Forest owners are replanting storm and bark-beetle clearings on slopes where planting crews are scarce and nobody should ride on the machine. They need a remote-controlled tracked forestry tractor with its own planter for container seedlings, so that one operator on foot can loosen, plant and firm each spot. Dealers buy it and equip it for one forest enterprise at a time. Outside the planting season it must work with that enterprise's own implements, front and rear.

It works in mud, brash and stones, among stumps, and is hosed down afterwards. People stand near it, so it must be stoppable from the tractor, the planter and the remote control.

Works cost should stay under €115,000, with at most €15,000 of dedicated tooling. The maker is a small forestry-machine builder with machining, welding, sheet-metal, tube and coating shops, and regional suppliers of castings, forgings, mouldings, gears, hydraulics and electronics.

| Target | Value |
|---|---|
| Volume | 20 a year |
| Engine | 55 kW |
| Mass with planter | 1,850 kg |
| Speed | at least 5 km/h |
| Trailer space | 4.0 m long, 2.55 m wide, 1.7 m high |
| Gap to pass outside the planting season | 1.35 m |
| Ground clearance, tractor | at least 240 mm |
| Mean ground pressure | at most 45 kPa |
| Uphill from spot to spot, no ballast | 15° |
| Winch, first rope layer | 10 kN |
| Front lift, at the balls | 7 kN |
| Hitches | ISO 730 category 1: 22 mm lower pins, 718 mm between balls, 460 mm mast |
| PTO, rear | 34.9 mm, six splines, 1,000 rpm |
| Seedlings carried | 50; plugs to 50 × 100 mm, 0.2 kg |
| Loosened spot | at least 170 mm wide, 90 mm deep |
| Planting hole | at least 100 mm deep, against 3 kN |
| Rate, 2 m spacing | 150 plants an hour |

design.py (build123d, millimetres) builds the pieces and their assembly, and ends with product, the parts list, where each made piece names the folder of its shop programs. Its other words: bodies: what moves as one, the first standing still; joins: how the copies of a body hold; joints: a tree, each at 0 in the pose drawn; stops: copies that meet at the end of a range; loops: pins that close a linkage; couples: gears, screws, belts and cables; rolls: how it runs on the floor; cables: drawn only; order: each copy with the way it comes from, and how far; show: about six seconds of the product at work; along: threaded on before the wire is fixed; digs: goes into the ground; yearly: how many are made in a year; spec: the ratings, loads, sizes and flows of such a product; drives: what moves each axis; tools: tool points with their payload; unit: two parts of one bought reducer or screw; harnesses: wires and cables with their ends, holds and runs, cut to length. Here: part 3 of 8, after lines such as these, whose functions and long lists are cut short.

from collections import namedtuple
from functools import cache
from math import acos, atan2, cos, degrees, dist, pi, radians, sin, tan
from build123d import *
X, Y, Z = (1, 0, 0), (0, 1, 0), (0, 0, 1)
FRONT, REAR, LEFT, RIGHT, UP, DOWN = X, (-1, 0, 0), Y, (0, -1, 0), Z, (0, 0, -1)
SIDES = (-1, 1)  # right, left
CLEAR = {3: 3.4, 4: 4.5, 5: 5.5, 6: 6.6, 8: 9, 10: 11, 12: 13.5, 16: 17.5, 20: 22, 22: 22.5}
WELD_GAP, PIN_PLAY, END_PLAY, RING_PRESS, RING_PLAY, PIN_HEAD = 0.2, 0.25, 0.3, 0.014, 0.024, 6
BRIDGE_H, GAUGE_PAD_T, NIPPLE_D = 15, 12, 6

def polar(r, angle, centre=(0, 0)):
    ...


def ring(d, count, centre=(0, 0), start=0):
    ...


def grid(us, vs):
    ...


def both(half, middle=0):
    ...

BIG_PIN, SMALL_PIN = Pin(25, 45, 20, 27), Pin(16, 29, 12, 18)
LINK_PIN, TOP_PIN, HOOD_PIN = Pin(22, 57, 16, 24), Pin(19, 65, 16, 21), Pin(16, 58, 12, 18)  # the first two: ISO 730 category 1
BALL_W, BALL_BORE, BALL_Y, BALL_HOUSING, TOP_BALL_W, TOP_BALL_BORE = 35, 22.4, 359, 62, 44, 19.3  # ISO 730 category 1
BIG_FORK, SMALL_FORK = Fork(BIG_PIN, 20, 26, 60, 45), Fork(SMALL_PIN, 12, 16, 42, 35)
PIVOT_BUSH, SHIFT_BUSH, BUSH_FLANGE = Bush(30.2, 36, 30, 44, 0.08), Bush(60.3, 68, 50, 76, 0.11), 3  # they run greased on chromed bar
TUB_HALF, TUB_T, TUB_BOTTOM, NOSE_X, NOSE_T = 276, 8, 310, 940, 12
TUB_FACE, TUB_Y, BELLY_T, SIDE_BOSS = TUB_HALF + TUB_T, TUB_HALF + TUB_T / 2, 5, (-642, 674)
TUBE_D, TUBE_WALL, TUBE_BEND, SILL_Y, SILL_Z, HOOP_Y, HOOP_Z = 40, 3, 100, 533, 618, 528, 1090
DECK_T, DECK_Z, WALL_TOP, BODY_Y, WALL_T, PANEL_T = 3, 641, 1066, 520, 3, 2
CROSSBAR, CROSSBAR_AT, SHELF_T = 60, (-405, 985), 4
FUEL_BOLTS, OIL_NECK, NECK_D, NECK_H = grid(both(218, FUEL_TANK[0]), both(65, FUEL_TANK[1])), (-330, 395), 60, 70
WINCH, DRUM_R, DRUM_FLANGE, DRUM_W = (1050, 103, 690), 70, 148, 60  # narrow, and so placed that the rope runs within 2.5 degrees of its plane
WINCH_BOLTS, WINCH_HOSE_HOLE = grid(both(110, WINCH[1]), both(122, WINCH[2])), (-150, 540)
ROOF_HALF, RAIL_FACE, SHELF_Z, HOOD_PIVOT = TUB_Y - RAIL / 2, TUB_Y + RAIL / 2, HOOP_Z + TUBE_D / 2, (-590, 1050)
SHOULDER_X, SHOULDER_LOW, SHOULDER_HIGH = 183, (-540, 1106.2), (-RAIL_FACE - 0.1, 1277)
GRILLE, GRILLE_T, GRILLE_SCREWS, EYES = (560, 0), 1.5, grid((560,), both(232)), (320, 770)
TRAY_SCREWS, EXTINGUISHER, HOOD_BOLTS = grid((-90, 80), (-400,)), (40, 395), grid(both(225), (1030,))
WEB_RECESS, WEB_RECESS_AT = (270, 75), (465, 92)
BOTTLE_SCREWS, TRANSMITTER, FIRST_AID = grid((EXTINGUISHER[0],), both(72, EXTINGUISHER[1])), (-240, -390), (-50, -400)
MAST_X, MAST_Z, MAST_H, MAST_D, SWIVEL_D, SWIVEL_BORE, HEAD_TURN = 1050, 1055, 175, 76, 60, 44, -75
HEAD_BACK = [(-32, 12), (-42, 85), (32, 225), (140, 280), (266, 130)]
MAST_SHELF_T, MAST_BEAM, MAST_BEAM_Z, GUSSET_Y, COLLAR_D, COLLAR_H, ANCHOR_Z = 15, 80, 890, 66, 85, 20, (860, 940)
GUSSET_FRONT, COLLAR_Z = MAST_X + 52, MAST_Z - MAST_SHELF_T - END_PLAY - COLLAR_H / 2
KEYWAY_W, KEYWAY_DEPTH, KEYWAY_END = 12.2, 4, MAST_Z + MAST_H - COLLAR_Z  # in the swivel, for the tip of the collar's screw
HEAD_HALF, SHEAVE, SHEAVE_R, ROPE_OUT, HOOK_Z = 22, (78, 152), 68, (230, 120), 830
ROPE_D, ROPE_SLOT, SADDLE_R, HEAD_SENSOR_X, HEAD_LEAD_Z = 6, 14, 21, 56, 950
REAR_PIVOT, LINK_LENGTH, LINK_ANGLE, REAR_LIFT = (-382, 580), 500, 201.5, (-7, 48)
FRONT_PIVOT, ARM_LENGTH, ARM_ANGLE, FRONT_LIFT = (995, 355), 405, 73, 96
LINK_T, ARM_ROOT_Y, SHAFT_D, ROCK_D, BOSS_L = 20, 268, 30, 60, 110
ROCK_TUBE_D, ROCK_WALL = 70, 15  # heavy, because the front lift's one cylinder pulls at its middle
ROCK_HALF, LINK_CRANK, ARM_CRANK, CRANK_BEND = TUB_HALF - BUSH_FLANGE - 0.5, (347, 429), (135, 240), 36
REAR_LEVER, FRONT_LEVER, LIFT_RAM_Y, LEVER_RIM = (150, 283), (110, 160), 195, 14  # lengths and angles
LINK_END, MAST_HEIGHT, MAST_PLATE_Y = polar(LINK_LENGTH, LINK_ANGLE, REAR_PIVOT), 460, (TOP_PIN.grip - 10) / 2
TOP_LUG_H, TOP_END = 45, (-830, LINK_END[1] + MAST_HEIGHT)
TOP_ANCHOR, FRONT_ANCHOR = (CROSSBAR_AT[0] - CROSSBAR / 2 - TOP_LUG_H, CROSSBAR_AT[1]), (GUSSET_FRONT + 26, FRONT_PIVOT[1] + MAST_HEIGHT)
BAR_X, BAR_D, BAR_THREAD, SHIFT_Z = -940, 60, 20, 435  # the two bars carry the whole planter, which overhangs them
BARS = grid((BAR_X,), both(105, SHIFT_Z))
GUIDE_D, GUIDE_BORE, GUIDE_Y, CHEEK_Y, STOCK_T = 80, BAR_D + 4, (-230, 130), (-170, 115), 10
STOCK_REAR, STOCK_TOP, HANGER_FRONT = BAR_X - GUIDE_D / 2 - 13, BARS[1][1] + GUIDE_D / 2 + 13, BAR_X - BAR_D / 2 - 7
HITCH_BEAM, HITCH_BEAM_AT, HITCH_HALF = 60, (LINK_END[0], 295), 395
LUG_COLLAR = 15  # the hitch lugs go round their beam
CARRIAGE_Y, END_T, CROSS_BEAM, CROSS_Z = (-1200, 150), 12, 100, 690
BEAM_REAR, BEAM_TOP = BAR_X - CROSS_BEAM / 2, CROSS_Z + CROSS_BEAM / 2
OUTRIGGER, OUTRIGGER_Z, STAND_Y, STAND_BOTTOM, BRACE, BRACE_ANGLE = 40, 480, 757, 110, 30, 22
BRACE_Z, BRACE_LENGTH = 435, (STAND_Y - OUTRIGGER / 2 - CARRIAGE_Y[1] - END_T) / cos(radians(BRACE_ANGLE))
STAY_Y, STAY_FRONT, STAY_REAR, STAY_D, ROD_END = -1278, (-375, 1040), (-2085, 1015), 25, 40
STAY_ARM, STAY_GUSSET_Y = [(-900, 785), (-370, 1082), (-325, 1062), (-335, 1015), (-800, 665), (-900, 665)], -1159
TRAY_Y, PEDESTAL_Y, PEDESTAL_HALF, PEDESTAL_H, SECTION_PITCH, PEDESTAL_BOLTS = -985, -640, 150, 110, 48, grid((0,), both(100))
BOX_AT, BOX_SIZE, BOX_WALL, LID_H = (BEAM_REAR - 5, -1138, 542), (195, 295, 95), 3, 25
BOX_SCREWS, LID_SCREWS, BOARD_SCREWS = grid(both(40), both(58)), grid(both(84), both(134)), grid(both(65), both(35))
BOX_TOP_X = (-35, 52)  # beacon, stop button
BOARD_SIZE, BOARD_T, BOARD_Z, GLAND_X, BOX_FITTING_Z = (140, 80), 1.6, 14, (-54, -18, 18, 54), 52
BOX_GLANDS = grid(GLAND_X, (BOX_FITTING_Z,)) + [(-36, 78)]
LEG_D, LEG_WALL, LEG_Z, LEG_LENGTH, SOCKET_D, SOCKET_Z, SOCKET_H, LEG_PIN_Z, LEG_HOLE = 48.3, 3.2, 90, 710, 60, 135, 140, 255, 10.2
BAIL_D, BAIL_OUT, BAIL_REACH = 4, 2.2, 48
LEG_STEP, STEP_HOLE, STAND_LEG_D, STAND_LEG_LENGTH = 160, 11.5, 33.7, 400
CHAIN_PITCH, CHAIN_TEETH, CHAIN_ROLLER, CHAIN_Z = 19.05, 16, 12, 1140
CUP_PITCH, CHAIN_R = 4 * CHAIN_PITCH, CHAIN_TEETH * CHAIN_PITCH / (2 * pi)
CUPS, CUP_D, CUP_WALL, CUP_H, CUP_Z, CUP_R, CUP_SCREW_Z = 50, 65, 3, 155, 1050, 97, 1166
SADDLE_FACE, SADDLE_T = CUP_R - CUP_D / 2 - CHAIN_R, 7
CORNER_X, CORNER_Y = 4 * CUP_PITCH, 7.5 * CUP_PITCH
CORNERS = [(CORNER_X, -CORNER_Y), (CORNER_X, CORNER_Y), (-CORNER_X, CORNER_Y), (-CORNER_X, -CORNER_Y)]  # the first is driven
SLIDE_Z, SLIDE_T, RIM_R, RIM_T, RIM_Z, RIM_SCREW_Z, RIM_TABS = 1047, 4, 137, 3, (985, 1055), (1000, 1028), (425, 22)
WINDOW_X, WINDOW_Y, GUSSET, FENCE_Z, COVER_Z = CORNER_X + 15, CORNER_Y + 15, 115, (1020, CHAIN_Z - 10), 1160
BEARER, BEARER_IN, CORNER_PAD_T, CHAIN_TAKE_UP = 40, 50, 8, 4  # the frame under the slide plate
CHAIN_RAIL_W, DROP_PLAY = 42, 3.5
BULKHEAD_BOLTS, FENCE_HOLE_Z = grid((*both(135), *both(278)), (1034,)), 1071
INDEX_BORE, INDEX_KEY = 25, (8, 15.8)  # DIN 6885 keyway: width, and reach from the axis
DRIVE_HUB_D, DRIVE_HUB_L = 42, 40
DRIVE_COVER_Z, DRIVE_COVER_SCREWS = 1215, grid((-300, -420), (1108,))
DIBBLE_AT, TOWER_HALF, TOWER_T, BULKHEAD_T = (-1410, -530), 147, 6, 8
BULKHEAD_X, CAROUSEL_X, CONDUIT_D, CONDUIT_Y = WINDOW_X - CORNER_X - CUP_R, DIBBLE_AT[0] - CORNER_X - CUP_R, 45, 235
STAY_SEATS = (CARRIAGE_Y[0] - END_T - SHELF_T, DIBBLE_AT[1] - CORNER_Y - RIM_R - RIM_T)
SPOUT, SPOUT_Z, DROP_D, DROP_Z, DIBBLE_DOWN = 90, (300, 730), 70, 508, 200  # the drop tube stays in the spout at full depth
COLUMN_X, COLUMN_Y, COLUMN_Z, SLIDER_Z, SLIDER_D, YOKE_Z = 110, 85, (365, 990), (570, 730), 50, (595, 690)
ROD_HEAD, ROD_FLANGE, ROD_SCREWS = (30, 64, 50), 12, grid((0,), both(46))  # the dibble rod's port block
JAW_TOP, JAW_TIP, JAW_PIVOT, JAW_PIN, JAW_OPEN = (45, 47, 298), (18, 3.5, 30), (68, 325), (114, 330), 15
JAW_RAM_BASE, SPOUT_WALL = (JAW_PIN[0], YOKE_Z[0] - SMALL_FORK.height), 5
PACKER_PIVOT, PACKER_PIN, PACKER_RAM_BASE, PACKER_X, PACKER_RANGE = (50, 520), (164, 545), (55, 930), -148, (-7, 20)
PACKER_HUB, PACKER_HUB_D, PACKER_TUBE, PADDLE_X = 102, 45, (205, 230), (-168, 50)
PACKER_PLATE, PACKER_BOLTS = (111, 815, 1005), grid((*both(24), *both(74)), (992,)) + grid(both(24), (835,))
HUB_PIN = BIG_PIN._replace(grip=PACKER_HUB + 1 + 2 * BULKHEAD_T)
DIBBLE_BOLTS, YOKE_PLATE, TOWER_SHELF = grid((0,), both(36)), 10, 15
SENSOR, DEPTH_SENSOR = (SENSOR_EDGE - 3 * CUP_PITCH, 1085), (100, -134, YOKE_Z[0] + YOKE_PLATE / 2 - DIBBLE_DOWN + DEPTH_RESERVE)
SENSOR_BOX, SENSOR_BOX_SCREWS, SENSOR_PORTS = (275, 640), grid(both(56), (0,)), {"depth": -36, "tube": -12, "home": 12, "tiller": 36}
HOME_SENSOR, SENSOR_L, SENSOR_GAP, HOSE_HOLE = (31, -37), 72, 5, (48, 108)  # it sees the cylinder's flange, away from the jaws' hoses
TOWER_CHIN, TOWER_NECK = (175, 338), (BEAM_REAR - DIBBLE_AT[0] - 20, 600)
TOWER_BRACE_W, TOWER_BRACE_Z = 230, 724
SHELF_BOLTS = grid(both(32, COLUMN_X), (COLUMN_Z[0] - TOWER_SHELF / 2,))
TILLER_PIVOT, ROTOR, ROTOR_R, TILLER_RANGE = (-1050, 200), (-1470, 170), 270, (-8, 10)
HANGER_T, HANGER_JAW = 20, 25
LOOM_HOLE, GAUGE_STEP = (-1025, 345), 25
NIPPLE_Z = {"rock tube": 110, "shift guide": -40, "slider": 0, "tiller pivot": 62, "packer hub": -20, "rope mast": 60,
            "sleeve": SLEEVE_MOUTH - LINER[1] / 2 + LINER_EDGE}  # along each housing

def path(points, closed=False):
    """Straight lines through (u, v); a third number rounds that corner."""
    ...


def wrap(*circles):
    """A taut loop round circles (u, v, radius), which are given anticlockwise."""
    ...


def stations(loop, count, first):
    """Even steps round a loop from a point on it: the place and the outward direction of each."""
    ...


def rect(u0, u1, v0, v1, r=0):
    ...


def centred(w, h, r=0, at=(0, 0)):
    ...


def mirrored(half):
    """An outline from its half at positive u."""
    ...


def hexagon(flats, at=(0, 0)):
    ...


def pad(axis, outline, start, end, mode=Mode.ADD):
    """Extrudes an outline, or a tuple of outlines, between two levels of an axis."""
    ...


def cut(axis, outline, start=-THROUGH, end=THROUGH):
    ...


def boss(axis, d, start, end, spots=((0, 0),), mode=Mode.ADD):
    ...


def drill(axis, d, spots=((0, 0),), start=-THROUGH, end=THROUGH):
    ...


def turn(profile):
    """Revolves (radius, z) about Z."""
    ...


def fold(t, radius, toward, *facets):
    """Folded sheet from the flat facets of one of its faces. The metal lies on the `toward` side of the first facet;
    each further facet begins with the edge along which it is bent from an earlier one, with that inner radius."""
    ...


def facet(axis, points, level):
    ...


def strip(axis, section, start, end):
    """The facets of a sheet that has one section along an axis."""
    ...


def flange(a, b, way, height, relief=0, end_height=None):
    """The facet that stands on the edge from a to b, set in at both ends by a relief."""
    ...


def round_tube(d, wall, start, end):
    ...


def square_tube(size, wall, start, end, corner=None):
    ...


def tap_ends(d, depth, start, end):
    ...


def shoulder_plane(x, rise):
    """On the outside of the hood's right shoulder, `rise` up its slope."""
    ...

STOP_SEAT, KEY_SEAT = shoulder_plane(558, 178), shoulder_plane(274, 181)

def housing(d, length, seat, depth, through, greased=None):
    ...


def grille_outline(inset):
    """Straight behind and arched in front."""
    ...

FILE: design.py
def make_roof_grille():
    with BuildPart() as grille:
        pad(Z, grille_outline(0), 0, GRILLE_T)
        cut(Z, tuple(centred(24, 12, 0, (x, y)) for x, y in grid((-30, 0, 30), range(-207, 208, 18)) if x < 30 or abs(y) < 125))
        drill(Z, CLEAR[6], [(0, y) for _, y in GRILLE_SCREWS])
    return grille.part


def duct_half(side):
    """Half of the six-sided heat guard round the stack; its mouth slopes to the rear."""
    foot, heights, apex = [(-125, 0.1), (-50, 68), (55, 68), (100, 0.1)], (105, 125, 150, 155), Vector(20, 0, 700)
    low = [Vector(x, side * y, 0) for x, y in foot]
    posts = [[p, p + (apex - p) * (h / apex.Z)] for p, h in zip(low, heights)]
    with BuildPart() as half:
        fold(PANEL_T, 3, (0, side, 0), *(a + b[::-1] for a, b in zip(posts, posts[1:])))
    return half.part


def make_right_duct_half():
    return duct_half(-1)


def make_left_duct_half():
    return duct_half(1)


def make_shoulder_panel():
    with BuildPart() as panel:
        a, b, c, d = (SHOULDER_X, *SHOULDER_LOW), (686, *SHOULDER_LOW), (850, *SHOULDER_HIGH), (SHOULDER_X, *SHOULDER_HIGH)
        fold(PANEL_T, 3, UP, [a, b, c, d], [b, c, (925, SHOULDER_HIGH[0], SHELF_Z + 22)], flange(a, d, -STOP_SEAT.z_dir, 20, 45))
        for seat in (STOP_SEAT, KEY_SEAT):
            drill(seat, CLEAR[22], start=-5, end=5)
        drill(shoulder_plane(675, 42), 10, start=-5, end=5)
    return panel.part


def shelf_outline(side, front):
    return [(x, side * y) for x, y in [(-490, RAIL_FACE), (-490, 315), (-574, 315), (-305, HOOP_Y - 7), (-260, HOOP_Y), *front]]


def make_right_shelf():
    with BuildPart() as shelf:
        pad(Z, shelf_outline(-1, [(SHOULDER_X - 6, HOOP_Y), (SHOULDER_X - 6, RAIL_FACE)]), 0, WALL_T)
        drill(Z, CLEAR[6], TRAY_SCREWS)
    return shelf.part


def make_left_shelf():
    with BuildPart() as shelf:
        pad(Z, shelf_outline(1, [(685, HOOP_Y), (922, RAIL_FACE)]), 0, WALL_T)
        cut(Z, wrap((*OIL_NECK, 48), (OIL_NECK[0] + 14, OIL_NECK[1], 48)))  # it swings past the filler cap
        drill(Z, CLEAR[6], BOTTLE_SCREWS)
    return shelf.part


def make_coaming():
    with BuildPart() as wall:
        fold(PANEL_T, 3, RIGHT, *strip(Z, [(-552, 320), (-295, 512), (680, 512), (890, 314)], 0, 55))
    return wall.part


def make_tray_back():
    with BuildPart() as web:
        pad(Y, [(-488, 0), (SHOULDER_X - 8, 0), (SHOULDER_X - 8, 150), (-488, 66)], -PANEL_T, 0)
    return web.part


def make_rail_web():
    """Closes the hood between the left rail and its shelf."""
    with BuildPart() as web:
        pad(Y, [(-488, 0), (900, 0), (900, 115), (800, 148), (380, 172), (0, 148), (-488, 80)], 0, PANEL_T)
        cut(Y, centred(*WEB_RECESS, 30, WEB_RECESS_AT))
    return web.part


def make_web_backing():
    """Keeps hands from the fan."""
    with BuildPart() as plate:
        pad(Y, centred(*(size + 16 for size in WEB_RECESS), 30, WEB_RECESS_AT), -PANEL_T, 0)
    return plate.part


def make_tray():
    floor, heights = facet(Z, [(-485, -322), (-278, -478), (133, -478), (133, -322)], 0), (72, 60, 112, 112)
    with BuildPart() as tray:
        fold(PANEL_T, 2, UP, floor, *(flange(floor[k - 1], floor[k], UP, heights[k - 1], 4.5, heights[k]) for k in (1, 2, 3)))
        drill(Z, CLEAR[6], TRAY_SCREWS)
    return tray.part


def make_extinguisher():
    """Lying along Z in its bracket, whose foot is at x = -62."""
    with BuildPart() as bottle:
        turn([(0, -160), (55, -160, 20), (55, 130, 45), (16, 160), (16, 205), (0, 205)])
        pad(Y, [(10, 175), (50, 160), (55, 250), (10, 215)], -9, 9)
        pad(X, centred(170, 50, 6), -62, -56)
        pad(X, centred(50, 200, 6), -62, -48)
        boss(Z, 114, -15, 15)
        drill(X, CLEAR[6], grid(both(72), (0,)))
    return bottle.part


# ======================================================================================================== winch and rope head
def make_mast_shelf():
    with BuildPart() as shelf:
        pad(Z, [(NOSE_X - MAST_X, -80), (78, -80, 25), (78, 80, 25), (NOSE_X - MAST_X, 80)], -MAST_SHELF_T, 0)
        drill(Z, 18, [(HEAD_SENSOR_X, 0)])  # its sensor sees the collar's screw while the head points ahead
        drill(Z, SWIVEL_D + 2)
    return shelf.part


@cache
def make_mast_gusset():
    """From the shelf down round the mast's beam."""
    top, front, (low, high) = MAST_Z - MAST_SHELF_T, NOSE_X + MAST_BEAM, both(MAST_BEAM / 2, MAST_BEAM_Z)
    with BuildPart() as gusset:
        pad(Y, [(NOSE_X, top), (GUSSET_FRONT, top), (GUSSET_FRONT, low + 8), (front, low + 8), (front, high), (NOSE_X, high)], *both(STOCK_T / 2))
    return gusset.part


def make_anchor_plate():
    """Between the gussets, ahead of the rope; it carries the lugs for a front top link."""
    with BuildPart() as plate:
        pad(X, rect(*both(GUSSET_Y - STOCK_T / 2), *ANCHOR_Z), -MAST_SHELF_T, 0)
    return plate.part


@cache
def make_anchor_lug():
    """Its hole lies a mast's height over the arms' pivot, so that a top link of 300 keeps an implement upright."""
    (x, z), (low, high) = FRONT_ANCHOR, ANCHOR_Z
    with BuildPart() as eye:
        pad(Y, [(GUSSET_FRONT, high), (GUSSET_FRONT, z - 26, 22), (x + 26, z - 26, 22), (x + 36, low, 40), (x - 6, high, 6)], *both(STOCK_T / 2))
        drill(Y, TOP_PIN.d, [FRONT_ANCHOR])
    return eye.part


def make_swivel_stop():
    """The head of the collar's screw meets its two horns."""
    with BuildPart() as stop:
        pad(Z, rect(-65, -9, -60, 60), -END_T, 0)
        drill(Z, COLLAR_D + 4)
    return stop.part


def make_rope_mast():
    bore, r = SWIVEL_D / 2, MAST_D / 2
    with BuildPart() as mast:
        turn([(bore, 0), (r, 0), (r, 125), (r + 10, 125), (r + 10, 135), (r, 135), (r, MAST_H), (bore + 1, MAST_H), (bore, MAST_H - 1)])
        drill(X, NIPPLE_D, [(0, NIPPLE_Z["rope mast"])], start=0)
    return mast.part


def make_swivel():
    """The hollow spigot of the rope head, up Z from its shoulder; it stands head down in the mast.
    Its keyway keeps the collar's screw, which is both end stop and sensor flag, in line with the rope."""
    r, bore, length = (SWIVEL_D - PIN_PLAY) / 2, SWIVEL_BORE / 2, MAST_H + MAST_SHELF_T + COLLAR_H + 2
    mouth = [(bore + 5, length), (bore + 2.5, length - 3), (bore + 1, length - 8), (bore, length - 16)]  # leads the rope in from the drum
    with BuildPart() as spigot:
        turn([(bore, -12), (39, -12), (39, 0), (r, 0), (r, length - 1), (r - 1, length), *mouth])
        cut(X, wrap((0, KEYWAY_END, KEYWAY_W / 2), (0, length + KEYWAY_W, KEYWAY_W / 2)), r - KEYWAY_DEPTH, r + 1)
    return spigot.part


def make_swivel_collar():
    with BuildPart() as collar:
        round_tube(COLLAR_D, (COLLAR_D - SWIVEL_D) / 2, *both(COLLAR_H / 2))
        drill(X, 12, start=0)
    return collar.part


@cache
def make_head_cheek():
    with BuildPart() as cheek:
        pad(Y, [HEAD_BACK[0], *((*p, 9) for p in HEAD_BACK[1:]), (226, 92, 10), (148, 98, 40), (60, 35), (32, 12)], -2.5, 2.5)
        drill(Y, CLEAR[12], [SHEAVE])
    return cheek.part


def make_head_back():
    """A taut rope runs straight off the sheave through its slot, from 25 degrees down to 30 up; the hook's ferrule can't pass."""
    apex, nose = (Vector(xz(p)) for p in (HEAD_BACK[3], (255.5, 142.5)))
    with BuildPart() as back:
        fold(3, 6, FRONT, *strip(Y, [*HEAD_BACK[:4], (nose.X, nose.Z)], *both(HEAD_HALF)))
        cut(Plane(apex, x_dir=nose - apex, y_dir=Y), rect(20, 200, *both(ROPE_SLOT / 2), 6), -5, 5)
    return back.part


def make_rope_guide():
    """A saddle that ties the cheeks together at the nose; only the slack rope and its hook hang over it."""
    with BuildPart() as saddle:
        boss(Z, 2 * SADDLE_R - ROPE_D - 1, *both(HEAD_HALF))
    return saddle.part


def make_sheave():
    with BuildPart() as wheel:
        turn([(20.05, -14), (SHEAVE_R, -14), (SHEAVE_R, -9), (SHEAVE_R - 14, 0, 4), (SHEAVE_R, 9), (SHEAVE_R, 14), (20.05, 14)])
    return wheel.part


def make_sheave_hub():
    with BuildPart() as hub:
        half = [(20, 14.1), (24, 14.1), (24, HEAD_HALF), (6.25, HEAD_HALF)]
        turn(half + [(r, -z) for r, z in reversed(half)])
    return hub.part


def make_winch():
    """Four feet, the motor, and the gear case on which the drum turns; about the middle of the drum."""
    foot, bolts = NOSE_X - WINCH[0], [(y - WINCH[1], z - WINCH[2]) for y, z in WINCH_BOLTS]
    with BuildPart() as winch:
        for bolt in bolts:
            pad(X, wrap((0, 0, 50), (*bolt, 19)), foot, foot + 12)
        boss(X, 150, foot, -DRUM_W / 2 - 8.2)
        boss(X, 110, -DRUM_W, DRUM_W / 2 + 8.2)
        boss(X, 124, DRUM_W / 2 + 8.2, DRUM_W / 2 + 14)
        drill(X, CLEAR[12], bolts)
    return winch.part


def make_winch_drum():
    with BuildPart() as drum:
        half = [(DRUM_R, DRUM_W / 2), (DRUM_FLANGE, DRUM_W / 2), (DRUM_FLANGE, DRUM_W / 2 + 8), (55.05, DRUM_W / 2 + 8)]
        turn(half + [(r, -z) for r, z in reversed(half)])
    return drum.part


def make_rope_hook():
    with BuildPart() as hook:
        boss(Z, 18, -50, 0)
        pad(Y, [(-14, -45, 6), (14, -45, 6), (12, -85), (-12, -112, 12), (2, -135, 10), (20, -108, 2), (32, -112, 4), (14, -160, 22), (-38, -135, 26),
                (-14, -80)], -9, 9)
    return hook.part


# ======================================================================================================== hitches
def cranked_arm(length, crank, head):
    """Along +X from its pivot; it steps outward between the two distances of `crank`, and ends in a head of that half width."""
    root, tip = LINK_T - ARM_ROOT_Y, LINK_T / 2 - BALL_Y
    inner = facet(Y, [(crank[0], -36), (crank[0], 36), (-18, 44), (-44, 18), (-44, -18), (-18, -44)], root)
    outer = [(crank[1], 36), (length - 20, 44), (length + 18, head), (length + 44, head - 26)]
    outer = facet(Y, [(crank[1], -36), *outer, *((x, -z) for x, z in outer[:0:-1])], tip)
    with BuildPart() as arm:
        fold(LINK_T, CRANK_BEND, RIGHT, inner, inner[:2] + outer[1::-1], outer)
        drill(Y, ROCK_D + WELD_GAP)
        drill(Y, BALL_HOUSING + WELD_GAP, [(length, 0)])
    return arm.part


@cache
def make_lower_link():
    return cranked_arm(LINK_LENGTH, LINK_CRANK, 44)


@cache
def make_front_arm():
    return cranked_arm(ARM_LENGTH, ARM_CRANK, 55)


def crank_rib(crank, width):
    """On the inside of an arm, from its boss through its crank."""
    (start, end), step = crank, ARM_ROOT_Y - BALL_Y - LINK_T / 2
    with BuildPart() as rib:
        pad(Z, [(ROCK_D / 2, 0), (start, 0, CRANK_BEND + LINK_T), (end, step, CRANK_BEND), (end + 24, step), (end + 24, step + 14), (start + width / 2, width, 2 * width),
                (0.4 * start, width + 5), (ROCK_D / 2, 40)], *both(LINK_T / 2))
    return rib.part


@cache
def make_link_rib():
    return crank_rib(LINK_CRANK, 52)


@cache
def make_arm_rib():
    return crank_rib(ARM_CRANK, 30)


@cache
def make_ball_end():
    """Housing and ball are drawn as one"""
    half = [(BALL_HOUSING / 2, 11), (20, 11), (14, BALL_W / 2), (BALL_BORE / 2, BALL_W / 2)]
    with BuildPart() as eye:
        turn(half + [(r, -z) for r, z in reversed(half)])
    return eye.part


@cache
def make_rock_tube():
    with BuildPart() as tube:
        round_tube(ROCK_TUBE_D, ROCK_WALL, *both(ROCK_HALF - BOSS_L))
        drill(X, NIPPLE_D, [(0, NIPPLE_Z["rock tube"])], start=0)
    return tube.part


@cache
def make_rock_boss():
    """Carries both lever and link, so that no butt weld lies between them. Its spigot backs a weld through the tube's whole wall."""
    seat, r, spigot, depth = PIVOT_BUSH.outside / 2, ROCK_D / 2, ROCK_TUBE_D / 2 - ROCK_WALL - 0.1, PIVOT_BUSH.length + 2
    with BuildPart() as end:
        turn([(seat + 0.8, 0), (r, 0), (r, BOSS_L - 9), (r - 9, BOSS_L), (spigot, BOSS_L), (spigot, BOSS_L + 8), (16, BOSS_L + 8), (16, depth), (seat, depth), (seat, 0.8)])
    return end.part


def lever(length, hub, fork):
    with BuildPart() as arm:
        pad(Y, wrap((0, 0, hub / 2 + LEVER_RIM), (length, 0, fork.radius)), *both(fork.lug / 2))
        drill(Y, hub + WELD_GAP)
        drill(Y, fork.pin.d, [(length, 0)])
    return arm.part


@cache
def make_rear_lever():
    return lever(REAR_LEVER[0], ROCK_D, BIG_FORK)


def make_front_lever():
    """Its hub goes round the tube; its flanks stay narrow, to clear the belly plate and the cylinder's fork."""
    with BuildPart() as arm:
        add(lever(FRONT_LEVER[0], ROCK_D, BIG_FORK))
        boss(Y, ROCK_TUBE_D + 2 * LEVER_RIM, *both(BIG_FORK.lug / 2))
        drill(Y, ROCK_TUBE_D + WELD_GAP)
    return arm.part


def bright_bar(d, length, thread):
    with BuildPart() as bar:
        boss(Z, d, *both(length / 2))
        tap_ends(thread, 2 * thread + 4, *both(length / 2))
    return bar.part


@cache
def make_hitch_shaft():
    return bright_bar(SHAFT_D, 2 * TUB_FACE, 12)


@cache
def make_shaft_cap():
    with BuildPart() as cap:
        boss(Z, 50, 0, 5)
        drill(Z, CLEAR[12])
    return cap.part


def make_top_link():
    length = dist(TOP_ANCHOR, TOP_END)
    with BuildPart() as link:
        turn([(0, 15), (12, 15), (12, 70), (20, 80), (20, length - 80), (12, length - 70), (12, length - 15), (0, length - 15)])
        pad(Z, hexagon(41), 62, 74)
        boss(Y, 50, -13, 13, grid((0,), (0, length)))
        boss(Y, 30, *both(TOP_BALL_W / 2), grid((0,), (0, length)))
        drill(Y, TOP_BALL_BORE, grid((0,), (0, length)))
    return link.part


# ======================================================================================================== planter: headstock and carriage
def hitch_beam_hole(centre):
    return centred(HITCH_BEAM + WELD_GAP, HITCH_BEAM + WELD_GAP, 10, centre)

def headstock_plate(top, ram_hole):
    with BuildPart() as plate:
        pad(Y, [(STOCK_REAR, 250, 30), (-802, 250, 15), *top, (STOCK_REAR, STOCK_TOP, 50)], *both(STOCK_T / 2))
        drill(Y, GUIDE_D + WELD_GAP, BARS)
        drill(Y, ram_hole, [(BAR_X, SHIFT_Z)])
        drill(Y, TOP_PIN.d, [TOP_END])
        cut(Y, hitch_beam_hole(HITCH_BEAM_AT))
    return plate.part


@cache
def make_mast_plate():
    return headstock_plate([(-798, TOP_END[1] + 32, 30), (-864, TOP_END[1] + 32, 30), (-878, 605, 20)], 60)


def make_right_stock_cheek():
    return headstock_plate([(-802, 340, 15), (-892, STOCK_TOP, 40)], 60)


def make_left_stock_cheek():
    return headstock_plate([(-802, 340, 15), (-892, STOCK_TOP, 40)], CLEAR[12])


def make_hitch_beam():
    with BuildPart() as beam:
        square_tube(HITCH_BEAM, 5, *both(HITCH_HALF))
    return beam.part


@cache
def make_hitch_lug():
    """About its hole, with the ball toward -Y; its foot is a collar round the beam, and its top flares to lead the link in."""
    beam, half = HITCH_BEAM_AT[1] - LINK_END[1], HITCH_BEAM / 2 + LUG_COLLAR
    cheek = facet(Y, mirrored([(HITCH_BEAM / 2, beam - half), (half, beam - HITCH_BEAM / 2), (half, beam + HITCH_BEAM / 2), (27, -20), (27, 36)]), 0)
    with BuildPart() as eye:
        fold(STOCK_T, 15, LEFT, cheek, flange(cheek[4], cheek[5], (0, *polar(1, 60)), 45))
        drill(Y, LINK_PIN.d)
        cut(Y, hitch_beam_hole((0, beam)))
    return eye.part


@cache
def make_shift_guide():
    return housing(GUIDE_D, GUIDE_Y[1] - GUIDE_Y[0], SHIFT_BUSH.outside, SHIFT_BUSH.length + 2, GUIDE_BORE, "shift guide")


@cache
def make_shift_bar():
    return bright_bar(BAR_D, CARRIAGE_Y[1] - CARRIAGE_Y[0], BAR_THREAD)


def make_cross_beam():
    with BuildPart() as beam:
        square_tube(CROSS_BEAM, 5, *CARRIAGE_Y)
    return beam.part


def make_right_end_plate():
    with BuildPart() as plate:
        pad(Y, [(BEAM_REAR, BEAM_TOP + 8, 6), (BEAM_REAR, 350, 30), (-1095, 240, 30), (-1095, 130, 30), (-845, 130, 10), (-845, BEAM_TOP + 8, 10)], -END_T, 0)
        drill(Y, CLEAR[BAR_THREAD], BARS)
        drill(Y, CLEAR[12], [(BAR_X, SHIFT_Z)])
        drill(Y, SHAFT_D + 0.3, [TILLER_PIVOT])
    return plate.part


def make_left_end_plate():
    with BuildPart() as plate:
        rear, front = BAR_X - 60, BAR_X + 52
        pad(Y, [(rear, 285, 12), (front - 14, 285, 12), (front - 14, 560, 40), (front, 625, 40), (front, BEAM_TOP + 8, 12), (rear, BEAM_TOP + 8, 12)], 0, END_T)
        drill(Y, CLEAR[BAR_THREAD], BARS)
    return plate.part


def make_tiller_hanger():
    """Its head clasps all four corners of the cross beam, which it twists when the tiller is pushed sideways; it is open for the hose tray."""
    top, chin, (rear, front) = BEAM_TOP + 6, BARS[1][1] + BAR_D / 2 + 15, both(CROSS_BEAM / 2 + HANGER_JAW, BAR_X)
    with BuildPart() as plate:
        pad(Y, [(front, top, 15), (rear, top, 20), (-1095, chin + 30, 100), (-1082, 155, 35), (-1000, 155, 30),
                (HANGER_FRONT, 300, 30), (HANGER_FRONT, chin, 45), (front + 15, chin, 60)], 0, HANGER_T)
        cut(Y, centred(CROSS_BEAM + WELD_GAP, CROSS_BEAM + WELD_GAP, 10, (BAR_X, CROSS_Z)))
        cut(Y, centred(CROSS_BEAM - 24, CROSS_BEAM, 0, (BAR_X, top)))
        drill(Y, 32, [LOOM_HOLE])
        drill(Y, SHAFT_D + 0.3, [TILLER_PIVOT])
    return plate.part


def make_hose_tray():
    with BuildPart() as tray:
        fold(3, 4, UP, *strip(Y, [(-35, 0), (25, 0), (85, 42), (125, 42)], -170, 170))
    return tray.part


def make_outrigger():
    with BuildPart() as tube:
        square_tube(OUTRIGGER, 3, CARRIAGE_Y[1] + END_T, STAND_Y - OUTRIGGER / 2)
    return tube.part


def make_stand():
    with BuildPart() as tube:
        square_tube(OUTRIGGER, 2.5, STAND_BOTTOM, OUTRIGGER_Z + OUTRIGGER / 2)
        drill(X, LEG_HOLE, [(0, LEG_PIN_Z)])
    return tube.part


def make_stand_brace():
    with BuildPart() as tube:
        square_tube(BRACE, 2, -BRACE, BRACE_LENGTH + BRACE)
        lean = BRACE * tan(radians(BRACE_ANGLE))
        pad(Y, [(-BRACE, -lean), (BRACE, lean), (BRACE, BRACE_LENGTH + lean), (-BRACE, BRACE_LENGTH - lean)], -BRACE, BRACE, Mode.INTERSECT)
    return tube.part


@cache
def make_stand_gusset():
    with BuildPart() as plate:
        pad(X, [(-150, -25, 8), (-40, -90, 20), (55, -75, 25), (60, 20, 25), (0, 50, 30), (-150, 15, 8)], -2.5, 2.5)
        drill(X, 20, [(-70, -42)])
    return plate.part


def make_stay_arm():
    with BuildPart() as arm:
        web = facet(Y, STAY_ARM, 0)
        fold(SHELF_T, 4, LEFT, web, flange(web[0], web[1], LEFT, 62))
        drill(Y, CLEAR[12], [STAY_FRONT])
    return arm.part


def make_stay_gusset():
    """Stands on the cross beam, under the flange of the stay arm."""
    (x0, z0), (x1, z1) = STAY_ARM[:2]
    slope = atan2(z1 - z0, x1 - x0)
    under = z0 - SHELF_T / cos(slope)
    with BuildPart() as gusset:
        pad(Y, [(x0 - (under - BEAM_TOP) / tan(slope), BEAM_TOP), (x0, BEAM_TOP), polar(58, degrees(slope), (x0, under))], -3, 3)
    return gusset.part


def make_stay():
    return bright_bar(STAY_D, round(dist(STAY_FRONT, STAY_REAR)) - 2 * ROD_END, 12)


@cache
def make_rod_end():
    """ISO 12240-4, M12 male."""
    with BuildPart() as eye:
        boss(Y, 34, -8, 8)
        boss(Z, 12, 12, ROD_END + 22)
        pad(Z, hexagon(18), ROD_END - 8, ROD_END - 1)
        drill(Y, 12.1)
    return eye.part


def spacer(length):
    with BuildPart() as tube:
        round_tube(25, 6, 0, length)
    return tube.part


def make_front_stay_spacer():
    return spacer(STAY_SEATS[0] - STAY_Y - 8)


def make_rear_stay_spacer():
    return spacer(STAY_SEATS[1] - STAY_Y - 8)


def make_valve_pedestal():
    with BuildPart() as stand:
        fold(4, 4, LEFT, *strip(X, mirrored([(-PEDESTAL_HALF, 0), (-PEDESTAL_HALF, PEDESTAL_H)]), -38, 38))
        drill(Z, CLEAR[8], PEDESTAL_BOLTS)
    return stand.part


def make_planter_valves():
    """Seven sections with their actuators on top; the work ports face the rear, but for those of the side shift."""
    with BuildPart() as block:
        pad(Z, centred(90, 350, 6), 0, 80)
        pad(Z, tuple(centred(70, 40, 8, (0, SECTION_PITCH * k)) for k in range(-3, 4)), 80, 135)
        boss(Z, 20, 135, 148, [(0, SECTION_PITCH * k) for k in range(-3, 4)])
        drill(Z, 8, PEDESTAL_BOLTS, 0, 18)
    return block.part


@cache
def make_leg_socket():
    with BuildPart() as tube:
        round_tube(SOCKET_D, 5.5, 0, SOCKET_H)
        drill(X, LEG_HOLE, [(0, LEG_PIN_Z - SOCKET_Z)])
    return tube.part


def leg(d, wall, length):
    """Pinned up for work, and one step lower to park the planter."""
    with BuildPart() as tube:
        round_tube(d, wall, 0, length)
        drill(X, STEP_HOLE, [(0, LEG_PIN_Z - LEG_Z + LEG_STEP * k) for k in range(2)])
    return tube.part


@cache
def make_parking_leg():
    return leg(LEG_D, LEG_WALL, LEG_LENGTH)


def make_stand_leg():
    return leg(STAND_LEG_D, 4, STAND_LEG_LENGTH)


@cache
def make_leg_foot():
    with BuildPart() as foot:
        boss(Z, 120, -5, 0)
        drill(Z, 14)
    return foot.part


@cache
def make_leg_pin():
    """With a pull ring, and a groove at each end for its bail."""
    near, far = both(BAIL_D / 2 + 0.1, SOCKET_D / 2 + BAIL_OUT)
    with BuildPart() as pin:
        half = [(5, near), (4, near), (4, far), (5, far), (5, far + 5), (4, far + 7), (0, far + 7)]
        turn([(r, -z) for r, z in reversed(half)] + half)
        boss(X, 48, -2, 2, [(0, far + 26)])
        drill(X, 39, [(0, far + 26)])
    return pin.part


def make_stand_pin():
    """A ball-lock pin with a pull ring."""
    half = OUTRIGGER / 2
    with BuildPart() as pin:
        turn([(0, -half - 12), (5, -half - 12), (5, -half - 3), (5.7, -half - 2), (5.7, -half - 0.3), (5, -half - 0.3), (5, half),
              (9, half), (9, half + 12), (0, half + 12)])
        boss(X, 44, -2.5, 2.5, [(0, half + 30)])
        drill(X, 34, [(0, half + 30)])
    return pin.part


@cache
def make_pin_bail():
    """Spring wire round the socket; its two eyes clip into the grooves of the leg's pin."""
    end = SOCKET_D / 2 + BAIL_OUT
    with BuildPart() as bail:
        line = Plane.YZ * path([(5, -end), (BAIL_REACH, -end, 10), (BAIL_REACH, end, 10), (5, end)])
        sweep(Plane(line @ 0, z_dir=line % 0) * Face(Wire.make_circle(BAIL_D / 2 - 0.2)), line)
        for z in both(end):
            boss(Z, 15, *both(BAIL_D / 2, z))
        drill(Z, 8.1)
        cut(Z, rect(-3.6, 3.6, -10, 0))
    return bail.part


# ======================================================================================================== planter: control box
def make_box_plate():
    with BuildPart() as plate:
        pad(Z, rect(-100, 74, -135, 185, 6), -5, 0)
        drill(Z, CLEAR[6], BOX_SCREWS)
    return plate.part


def make_control_box():
    """On its back, with its top toward +Y."""
    w, h, depth = BOX_SIZE
    with BuildPart() as box:
        pad(Z, centred(w, h, 12), 0, depth)
        cut(Z, centred(w - 2 * BOX_WALL, h - 2 * BOX_WALL, 9), BOX_WALL)
        pad(Z, tuple(centred(22, 22, 8, spot) for spot in LID_SCREWS), BOX_WALL, depth)
        boss(Z, 8, BOX_WALL, BOARD_Z, BOARD_SCREWS)
        drill(Z, 3, BOARD_SCREWS, BOARD_Z - 9, BOARD_Z)
        drill(Z, 5, LID_SCREWS, depth - 16, depth)
        boss(Z, 14, BOX_WALL, 16, BOX_SCREWS)
        drill(Z, 6, BOX_SCREWS, 0, 13)  # blind, so that the box stays tight
        drill(Y, CLEAR[22], grid(BOX_TOP_X, (BOX_FITTING_Z,)), h / 2 - BOX_WALL)
        drill(Y, 16.2, BOX_GLANDS, end=BOX_WALL - h / 2)
    return box.part


def make_box_lid():
    w, h, _ = BOX_SIZE
    with BuildPart() as lid:
        pad(Z, centred(w, h, 12), 0, LID_H)
        fillet(lid.edges().group_by(Axis.Z)[-1], 4)
        cut(Z, centred(w - 2 * BOX_WALL, h - 2 * BOX_WALL, 9), 0, LID_H - BOX_WALL)
        pad(Z, tuple(centred(22, 22, 8, spot) for spot in LID_SCREWS), 0, LID_H - BOX_WALL)
        drill(Z, CLEAR[5], LID_SCREWS)
        drill(Z, 11, LID_SCREWS, LID_H - 6)
    return lid.part


def make_planter_board():
    with BuildPart() as board:
        pad(Z, centred(*BOARD_SIZE), 0, BOARD_T)
        drill(Z, 3.2, BOARD_SCREWS)
    return board.part


@cache
def make_gland():
    with BuildPart() as gland:
        turn([(4, -8), (8, -8), (8, 0), (10.6, 0), (10.6, 19), (7.6, 25), (4, 25)])
    return gland.part


@cache
def make_proximity_sensor():
    """M18 x 1, up Z from its sensing face."""
    with BuildPart() as sensor:
        boss(Z, 18, 0, SENSOR_L)
    return sensor.part


def make_sensor_box():
    with BuildPart() as box:
        pad(Z, centred(126, 30, 6), 0, 18)
        boss(Z, 15, 18, 22, grid(SENSOR_PORTS.values(), (0,)))
        drill(Z, CLEAR[5], SENSOR_BOX_SCREWS)
    return box.part


# ======================================================================================================== planter: tower, dibble and packers
def make_bulkhead():
    half = WINDOW_Y - GUSSET - 8
    with BuildPart() as plate:
        pad(X, mirrored([(160, 435, 6), (160, 880, 40), (270, FENCE_Z[0], 20), (half, FENCE_Z[0]), (half, FENCE_Z[1])]), -BULKHEAD_T, 0)
        drill(X, HUB_PIN.d, mirrored([PACKER_PIVOT]))
        drill(X, 18, [SENSOR])
        drill(X, 6, DRIVE_COVER_SCREWS)
        drill(X, 8, PACKER_BOLTS)
        drill(X, 10, BULKHEAD_BOLTS)
        drill(X, 9, grid(both(395), (FENCE_HOLE_Z,)))
    return plate.part


@cache
def make_tower_side():
    beam, under = BEAM_REAR - DIBBLE_AT[0], SLIDE_Z - SLIDE_T
    with BuildPart() as plate:
        pad(Y, [(BULKHEAD_X, 440), (20, 440, 20), (55, 338, 10), (*TOWER_CHIN, 10), (*TOWER_NECK, 30), (beam + 45, 615), (beam + 45, BEAM_TOP - CROSS_BEAM),
                (beam, BEAM_TOP - CROSS_BEAM), (beam, BEAM_TOP), (beam + 78, BEAM_TOP), (beam + 78, BEAM_TOP + 8), (230, 790, 60),
                (175, 1005, 10), (58, 1005), (58, 975, 5), (22, 975, 5), (22, under),
                (BULKHEAD_X, under)], *both(TOWER_T / 2))
        cut(Y, rect(-40, 120, 520, 900, 40))
        drill(Y, CLEAR[8], SHELF_BOLTS)
        drill(Y, 18, [DEPTH_SENSOR[::2]])
        drill(Y, 5, [(SENSOR_BOX[0] + x, SENSOR_BOX[1]) for x, _ in SENSOR_BOX_SCREWS])
    return plate.part


def make_tower_web():
    """Joins the tower's sides along their lower edges, from the bottom shelf up to the cross beam."""
    (x0, z0), (x1, z1) = TOWER_CHIN, TOWER_NECK
    with BuildPart() as web:
        fold(SHELF_T, 8, UP, *strip(Y, [(x0, z0 + 12), (x1 + 20, z1 + 36), (x1 + 20, z1 + 80)], *both(TOWER_HALF)))
    return web.part


def make_tower_brace():
    """Lies level on the tower's left, and stays the bulkhead against the cross beam."""
    beam = BEAM_REAR - DIBBLE_AT[0]
    with BuildPart() as brace:
        pad(Z, [(BULKHEAD_X, 0), (beam, 0), (beam, TOWER_BRACE_W), (beam - 30, TOWER_BRACE_W, 30), (BULKHEAD_X, 40, 20)], 0, TOWER_T)
        cut(Z, [(60, 45, 8), (beam - 45, 45, 20), (beam - 45, TOWER_BRACE_W - 60, 20)])
    return brace.part


def tower_shelf():
    pad(Z, centred(96, 2 * TOWER_HALF), 0, TOWER_SHELF)
    drill(Z, CLEAR[12], grid((0,), both(COLUMN_Y)))


def make_top_shelf():
    with BuildPart() as shelf:
        tower_shelf()
        cut(Z, centred(ROD_HEAD[0] + 2, ROD_HEAD[1] + 2, 7))
        drill(Z, CLEAR[10], ROD_SCREWS)
        drill(Z, 18, [HOME_SENSOR])
    return shelf.part


def make_bottom_shelf():
    with BuildPart() as shelf:
        tower_shelf()
        drill(Z, 52)
        for side in SIDES:
            drill(Y, 8, [(x - COLUMN_X, TOWER_SHELF / 2) for x, _ in SHELF_BOLTS], side * TOWER_HALF, side * (TOWER_HALF - 18))
    return shelf.part


def make_packer_plate():
    half, low, high = PACKER_PLATE
    with BuildPart() as plate:
        pad(X, rect(-half, half, low, high, 6), -BULKHEAD_T, 0)
        drill(X, CLEAR[8], PACKER_BOLTS)
    return plate.part


def make_packer_shelf():
    with BuildPart() as shelf:
        pad(Z, [(0, -95), (0, 95), (-72, 85, 10), (-72, -85, 10)], 0, 12)
    return shelf.part


def make_packer_rib():
    with BuildPart() as rib:
        pad(Y, [(0, 0), (-66, 0), (-66, -20), (-12, -140), (0, -140)], *both(BULKHEAD_T / 2))
    return rib.part


def make_packer_bridge():
    """Carries the rear ends of the packers' pins; its top is welded to the bulkhead at x = 0."""
    x, z = -PACKER_HUB - 1, PACKER_PIVOT[1]
    with BuildPart() as bridge:
        fold(BULKHEAD_T, 15, UP, *strip(Y, [(0, z + 55), (x, z + 55), (x, z - 32)], *both(PACKER_PIVOT[0] + 32)))
        drill(X, HUB_PIN.d, mirrored([PACKER_PIVOT]))
    return bridge.part


def make_hose_conduit():
    with BuildPart() as tube:
        round_tube(CONDUIT_D, 2, 640, 1000)  # it stays empty
    return tube.part


def make_drop_tube():
    with BuildPart() as tube:
        round_tube(DROP_D, 2, DROP_Z, SLIDE_Z - SLIDE_T)
    return tube.part


@cache
def make_dibble_column():
    return bright_bar(SHAFT_D, COLUMN_Z[1] - COLUMN_Z[0], 12)


def make_spout():
    with BuildPart() as tube:
        square_tube(SPOUT, SPOUT_WALL, *SPOUT_Z)
    return tube.part


@cache
def make_dibble_yoke():
    with BuildPart() as plate:
        pad(Z, [(-62, -60, 10), (-22, -138, 10), (150, -125, 25), (150, 125, 25), (-22, 138, 10), (-62, 60, 10)], 0, YOKE_PLATE)
        cut(Z, centred(SPOUT + WELD_GAP, SPOUT + WELD_GAP, 2 * SPOUT_WALL))
        drill(Z, SLIDER_D + WELD_GAP, grid((COLUMN_X,), both(COLUMN_Y)))
        drill(Z, 44, [(COLUMN_X, 0)])
        drill(Z, 26, grid(HOSE_HOLE[:1], both(HOSE_HOLE[1])))
        drill(Z, 8, [(COLUMN_X, y) for _, y in DIBBLE_BOLTS])
    return plate.part


@cache
def make_dibble_slider():
    return housing(SLIDER_D, SLIDER_Z[1] - SLIDER_Z[0], PIVOT_BUSH.outside, PIVOT_BUSH.length + 2, 33, "slider")


@cache
def make_jaw_lug():
    """About its hole; its long foot spreads the jaw's thrust up the spout's wall."""
    foot = SPOUT / 2 - JAW_PIVOT[0]
    with BuildPart() as eye:
        pad(Y, [(-21, foot), (120, foot), (120, foot + 8), (17, 17, 15), (-17, 17, 15)], -4, 4)
        drill(Y, SMALL_PIN.d)
    return eye.part


@cache
def make_dibble_jaw():
    """Half of the beak: a tapering back with two cheeks that meet those of the other half."""
    top, tip = ([(s * p[0], *p[1:]) for s in SIDES] for p in (JAW_TOP, JAW_TIP))
    with BuildPart() as jaw:
        fold(3, 8, RIGHT, top + tip[::-1], *([a, b, (b[0], 0.3, b[2]), (a[0], 0.3, a[2])] for a, b in zip(top, tip)))
    return jaw.part


@cache
def make_jaw_lever():
    slope = (JAW_TOP[1] - JAW_TIP[1]) / (JAW_TOP[2] - JAW_TIP[2])
    back = [(JAW_TIP[1] + slope * (z - JAW_TIP[2]), z) for z in (292, 200)]
    with BuildPart() as arm:
        pad(X, [*back, (45, 205), (88, 300, 20), (130, 312, 14), (130, 347, 16), (51, 343, 16), (51, 298)], *both(SMALL_FORK.lug / 2))
        drill(X, SMALL_PIN.d, [JAW_PIVOT, JAW_PIN])
    return arm.part


def packer_paddle(side):
    """About its tube: a blade that sweeps soil in and down to the plant, with a wedge-shaped cheek at each end."""
    top, toe, heel = (-37 * side, -45), (15 * side, -222), (48 * side, -216)
    cheeks = [facet(X, [top, toe, heel, (42 * side, 38), ((7 - nose) * side, 38), (-nose * side, 23)], x) for x, nose in zip(PADDLE_X, (57, 42))]
    with BuildPart() as paddle:
        fold(5, 14, (0, side, 0), *strip(X, [top, toe], *PADDLE_X), *cheeks)
        drill(X, PACKER_HUB_D + WELD_GAP)
    return paddle.part


def make_right_packer():
    return packer_paddle(-1)


def make_left_packer():
    return packer_paddle(1)


@cache
def make_packer_hub():
    r, z = BIG_PIN.d / 2, PACKER_HUB / 2
    with BuildPart() as hub:
        half = [(PACKER_HUB_D / 2, z), (r + 0.8, z), (r, z - 0.8)]
        turn(half + [(u, -v) for u, v in reversed(half)])
        drill(X, NIPPLE_D, [(0, NIPPLE_Z["packer hub"])], start=0)
    return hub.part


@cache
def make_packer_lever():
    """A bell crank in the tower's end view, from its hub to the cylinder's pin and down to the paddle's tube."""
    eye = PACKER_HUB_D / 2 + 12
    with BuildPart() as arm:
        pad(X, wrap((*PACKER_PIVOT, eye), (*PACKER_TUBE, eye), (*PACKER_PIN, 17)), *both(SMALL_FORK.lug / 2))
        drill(X, PACKER_HUB_D + WELD_GAP, [PACKER_PIVOT, PACKER_TUBE])
        drill(X, SMALL_PIN.d, [PACKER_PIN])
    return arm.part


@cache
def make_packer_tube():
    with BuildPart() as tube:
        round_tube(PACKER_HUB_D, 4, PADDLE_X[0] - 8, PADDLE_X[1] + 4)
    return tube.part


# ======================================================================================================== planter: carousel
def carousel_loop(r):
    return wrap(*((x, y, r) for x, y in CORNERS))


@cache
def chain_stations(count):
    return stations(carousel_loop(CHAIN_R), count, (CORNER_X + CHAIN_R, 0))


def take_up_slot(corner, angle):
    """An idler's post is pushed outward along it to tension the chain."""
    return wrap(*((*polar(d, angle, corner), CLEAR[10] / 2) for d in both(CHAIN_TAKE_UP)))


def make_slide_plate():
    """The plugs ride on it until their tube comes over the drop slot, which is no wider than a tube's bore."""
    with BuildPart() as plate:
        pad(Z, carousel_loop(RIM_R), -SLIDE_T, 0)
        cut(Z, mirrored([(WINDOW_X - GUSSET, -WINDOW_Y), (WINDOW_X, GUSSET - WINDOW_Y), (WINDOW_X, WINDOW_Y - GUSSET), (WINDOW_X - GUSSET, WINDOW_Y)]))
        cut(Z, wrap(*((CORNER_X + CUP_R, y, CUP_D / 2 - CUP_WALL) for y in both(DROP_PLAY))))
        cut(Z, tuple(take_up_slot(corner, 45 + 90 * k) for k, corner in enumerate(CORNERS[1:])))
        x, y = CORNERS[0]
        cut(Z, rect(x - 62, x + BEARER_IN, y - BEARER_IN, y + 62, 8))  # the index motor goes in from below
    return plate.part


def bearer(start, end):
    with BuildPart() as tube:
        square_tube(BEARER, 2, start, end)
    return tube.part


@cache
def make_front_bearer():
    return bearer(TOWER_HALF + TOWER_T, CORNER_Y + BEARER_IN)


@cache
def make_side_bearer():
    return bearer(*both(CORNER_X + BEARER_IN + BEARER))


def make_rear_bearer():
    return bearer(*both(CORNER_Y + BEARER_IN))


@cache
def make_corner_pad():
    """Under a sprocket's post, with the corner toward +X and +Y."""
    with BuildPart() as plate:
        pad(Z, rect(-38, BEARER_IN, -38, BEARER_IN, 6), -CORNER_PAD_T, 0)
        cut(Z, take_up_slot((0, 0), 45))
    return plate.part


@cache
def make_rim_half():
    x, y = CORNER_X + RIM_R, CORNER_Y + RIM_R
    with BuildPart() as band:
        fold(RIM_T, RIM_R, RIGHT, *strip(Z, [(1, -y), (x, -y), (x, y), (1, y)], *RIM_Z))
        drill(X, CLEAR[6] + 1, grid(both(RIM_TABS[0]), RIM_SCREW_Z))
        drill(X, CLEAR[6] + 1, grid(both(240), RIM_SCREW_Z[:1]))
        drill(Y, CLEAR[6] + 1, grid((RIM_TABS[1],), RIM_SCREW_Z))
        for side in SIDES:
            drill(Plane((CORNER_X, side * CORNER_Y, 0), x_dir=UP, z_dir=(1, side, 0)), CLEAR[6] + 1, grid(RIM_SCREW_Z, (0,)), 0)
        drill(Y, CLEAR[12], [(CAROUSEL_X - STAY_REAR[0], STAY_REAR[1])], 0)
    return band.part


@cache
def make_rim_tab():
    with BuildPart() as tab:
        pad(X, rect(-9, 9, RIM_Z[0] + 2, SLIDE_Z - SLIDE_T), -6, 0)
        drill(X, 6, grid((0,), RIM_SCREW_Z))
    return tab.part


def fence(half):
    """An inner wall of the carousel; its top flange carries the chain."""
    with BuildPart() as wall:
        fold(3, 3, REAR, *strip(Y, [(0, FENCE_Z[0]), (0, FENCE_Z[1] - 3), (CHAIN_RAIL_W, FENCE_Z[1] - 3)], *both(half - GUSSET - 8)))
        drill(X, 9, grid(both(half - GUSSET - 76), (FENCE_HOLE_Z,)))
    return wall.part


def make_long_fence():
    return fence(WINDOW_Y)


@cache
def make_short_fence():
    return fence(WINDOW_X)


def make_chain_rail():
    """On the bulkhead's front, under the chain's front run."""
    with BuildPart() as rail:
        pad(Z, rect(0, CHAIN_RAIL_W, *both(WINDOW_Y - GUSSET - 8)), -5, 0)
    return rail.part


def make_chain():
    """200 links with a tapped saddle for a tube on every fourth; the side plates are drawn as bands"""
    with BuildPart() as tab:
        pad(Y, [(5, 6), (SADDLE_FACE + 2.5, 6), (SADDLE_FACE + 2.5, 36), (SADDLE_FACE - SADDLE_T, 36), (SADDLE_FACE - SADDLE_T, 10), (5, 10)], -14, 14)
        drill(Z, CUP_D, [(CUP_R - CHAIN_R, 0)])
        drill(X, 5, [(0, CUP_SCREW_Z - CHAIN_Z)])
    with BuildPart() as chain:
        for z in (-10, 6):
            pad(Z, carousel_loop(CHAIN_R + 8), z, z + 4)
        cut(Z, carousel_loop(CHAIN_R - 8))
        boss(Z, CHAIN_ROLLER, -6, 12, [(p.X, p.Y) for p, _ in chain_stations(8 * CUPS)[1::2]])
        add([Plane(p, x_dir=out, z_dir=Z) * tab.part for p, out in chain_stations(CUPS)])
    return chain.part


def chain_wheel():
    boss(Z, 2 * CHAIN_R + 5, -5, 5)
    drill(Z, CHAIN_ROLLER + 0.6, ring(2 * CHAIN_R, CHAIN_TEETH, start=180 / CHAIN_TEETH))
    gaps = [360 * (k + 0.5) / CHAIN_TEETH for k in range(CHAIN_TEETH)]
    cut(Z, tuple([polar(v, a + 90, polar(CHAIN_R + u, a)) for u, v in ((-2, -5.9), (6, -9), (6, 9), (-2, 5.9))] for a in gaps))


def make_drive_sprocket():
    with BuildPart() as wheel:
        chain_wheel()
        drill(Z, DRIVE_HUB_D + WELD_GAP)
    return wheel.part


def make_drive_hub():
    """About the middle of its sprocket."""
    bore, r, foot = INDEX_BORE / 2, DRIVE_HUB_D / 2, 5 - DRIVE_HUB_L
    with BuildPart() as hub:
        turn([(bore, 4.5), (bore + 0.5, 5), (r, 5), (r, -5), (r + 3, -5), (r + 3, foot), (bore + 0.5, foot), (bore, foot + 0.5)])
        cut(Z, rect(0, INDEX_KEY[1], *both(INDEX_KEY[0] / 2)))
    return hub.part


def make_sprocket_cap():
    with BuildPart() as cap:
        boss(Z, 36, 0, SHELF_T)
        drill(Z, CLEAR[8])
    return cap.part


@cache
def make_corner_sprocket():
    with BuildPart() as wheel:
        chain_wheel()
        drill(Z, 30.1)
    return wheel.part


@cache
def make_sprocket_race():
    with BuildPart() as race:
        half = [(15, 5.1), (18, 5.1), (18, 9), (8, 9)]
        turn(half + [(r, -z) for r, z in reversed(half)])
    return race.part


@cache
def make_sprocket_post():
    """Down from the corner cover to which it is welded; a bolt from below draws it onto race and spacer."""
    shoulder, length = COVER_Z - CHAIN_Z - 9, COVER_Z - SLIDE_Z - 50
    with BuildPart() as post:
        turn([(0, 0), (14, 0), (14, shoulder), (7.95, shoulder), (7.95, length - 0.8), (7.15, length), (0, length)])
        drill(Z, 10, start=length - 22)
    return post.part


@cache
def make_sprocket_spacer():
    with BuildPart() as tube:
        round_tube(35, 8, SLIDE_Z, CHAIN_Z - 9)
    return tube.part


@cache
def make_corner_cover():
    """About its sprocket, with the corner toward +X and +Y."""
    top = facet(Z, [(-235, 22), (22, -235), (36, -220), (36, 12), (12, 36), (-220, 36)], 3)
    with BuildPart() as cover:
        fold(3, 3, DOWN, top, flange(top[0], top[1], DOWN, 24))
    return cover.part


def make_drive_cover():
    x = WINDOW_X - BULKHEAD_T
    top = facet(Z, [(x, -265), (x - 22, -245), (50, -500), (100, -620), (x - 20, -620), (x, -600)], DRIVE_COVER_Z)
    with BuildPart() as cover:
        fold(PANEL_T, 3, DOWN, top, flange(top[1], top[2], DOWN, 115, 3, 45), flange(top[3], top[4], DOWN, 32, 3))
    return cover.part


def make_cover_foot():
    with BuildPart() as foot:
        pad(X, rect(-445, -275, 1093, DRIVE_COVER_Z - PANEL_T), -PANEL_T, 0)
        drill(X, CLEAR[6], DRIVE_COVER_SCREWS)
    return foot.part
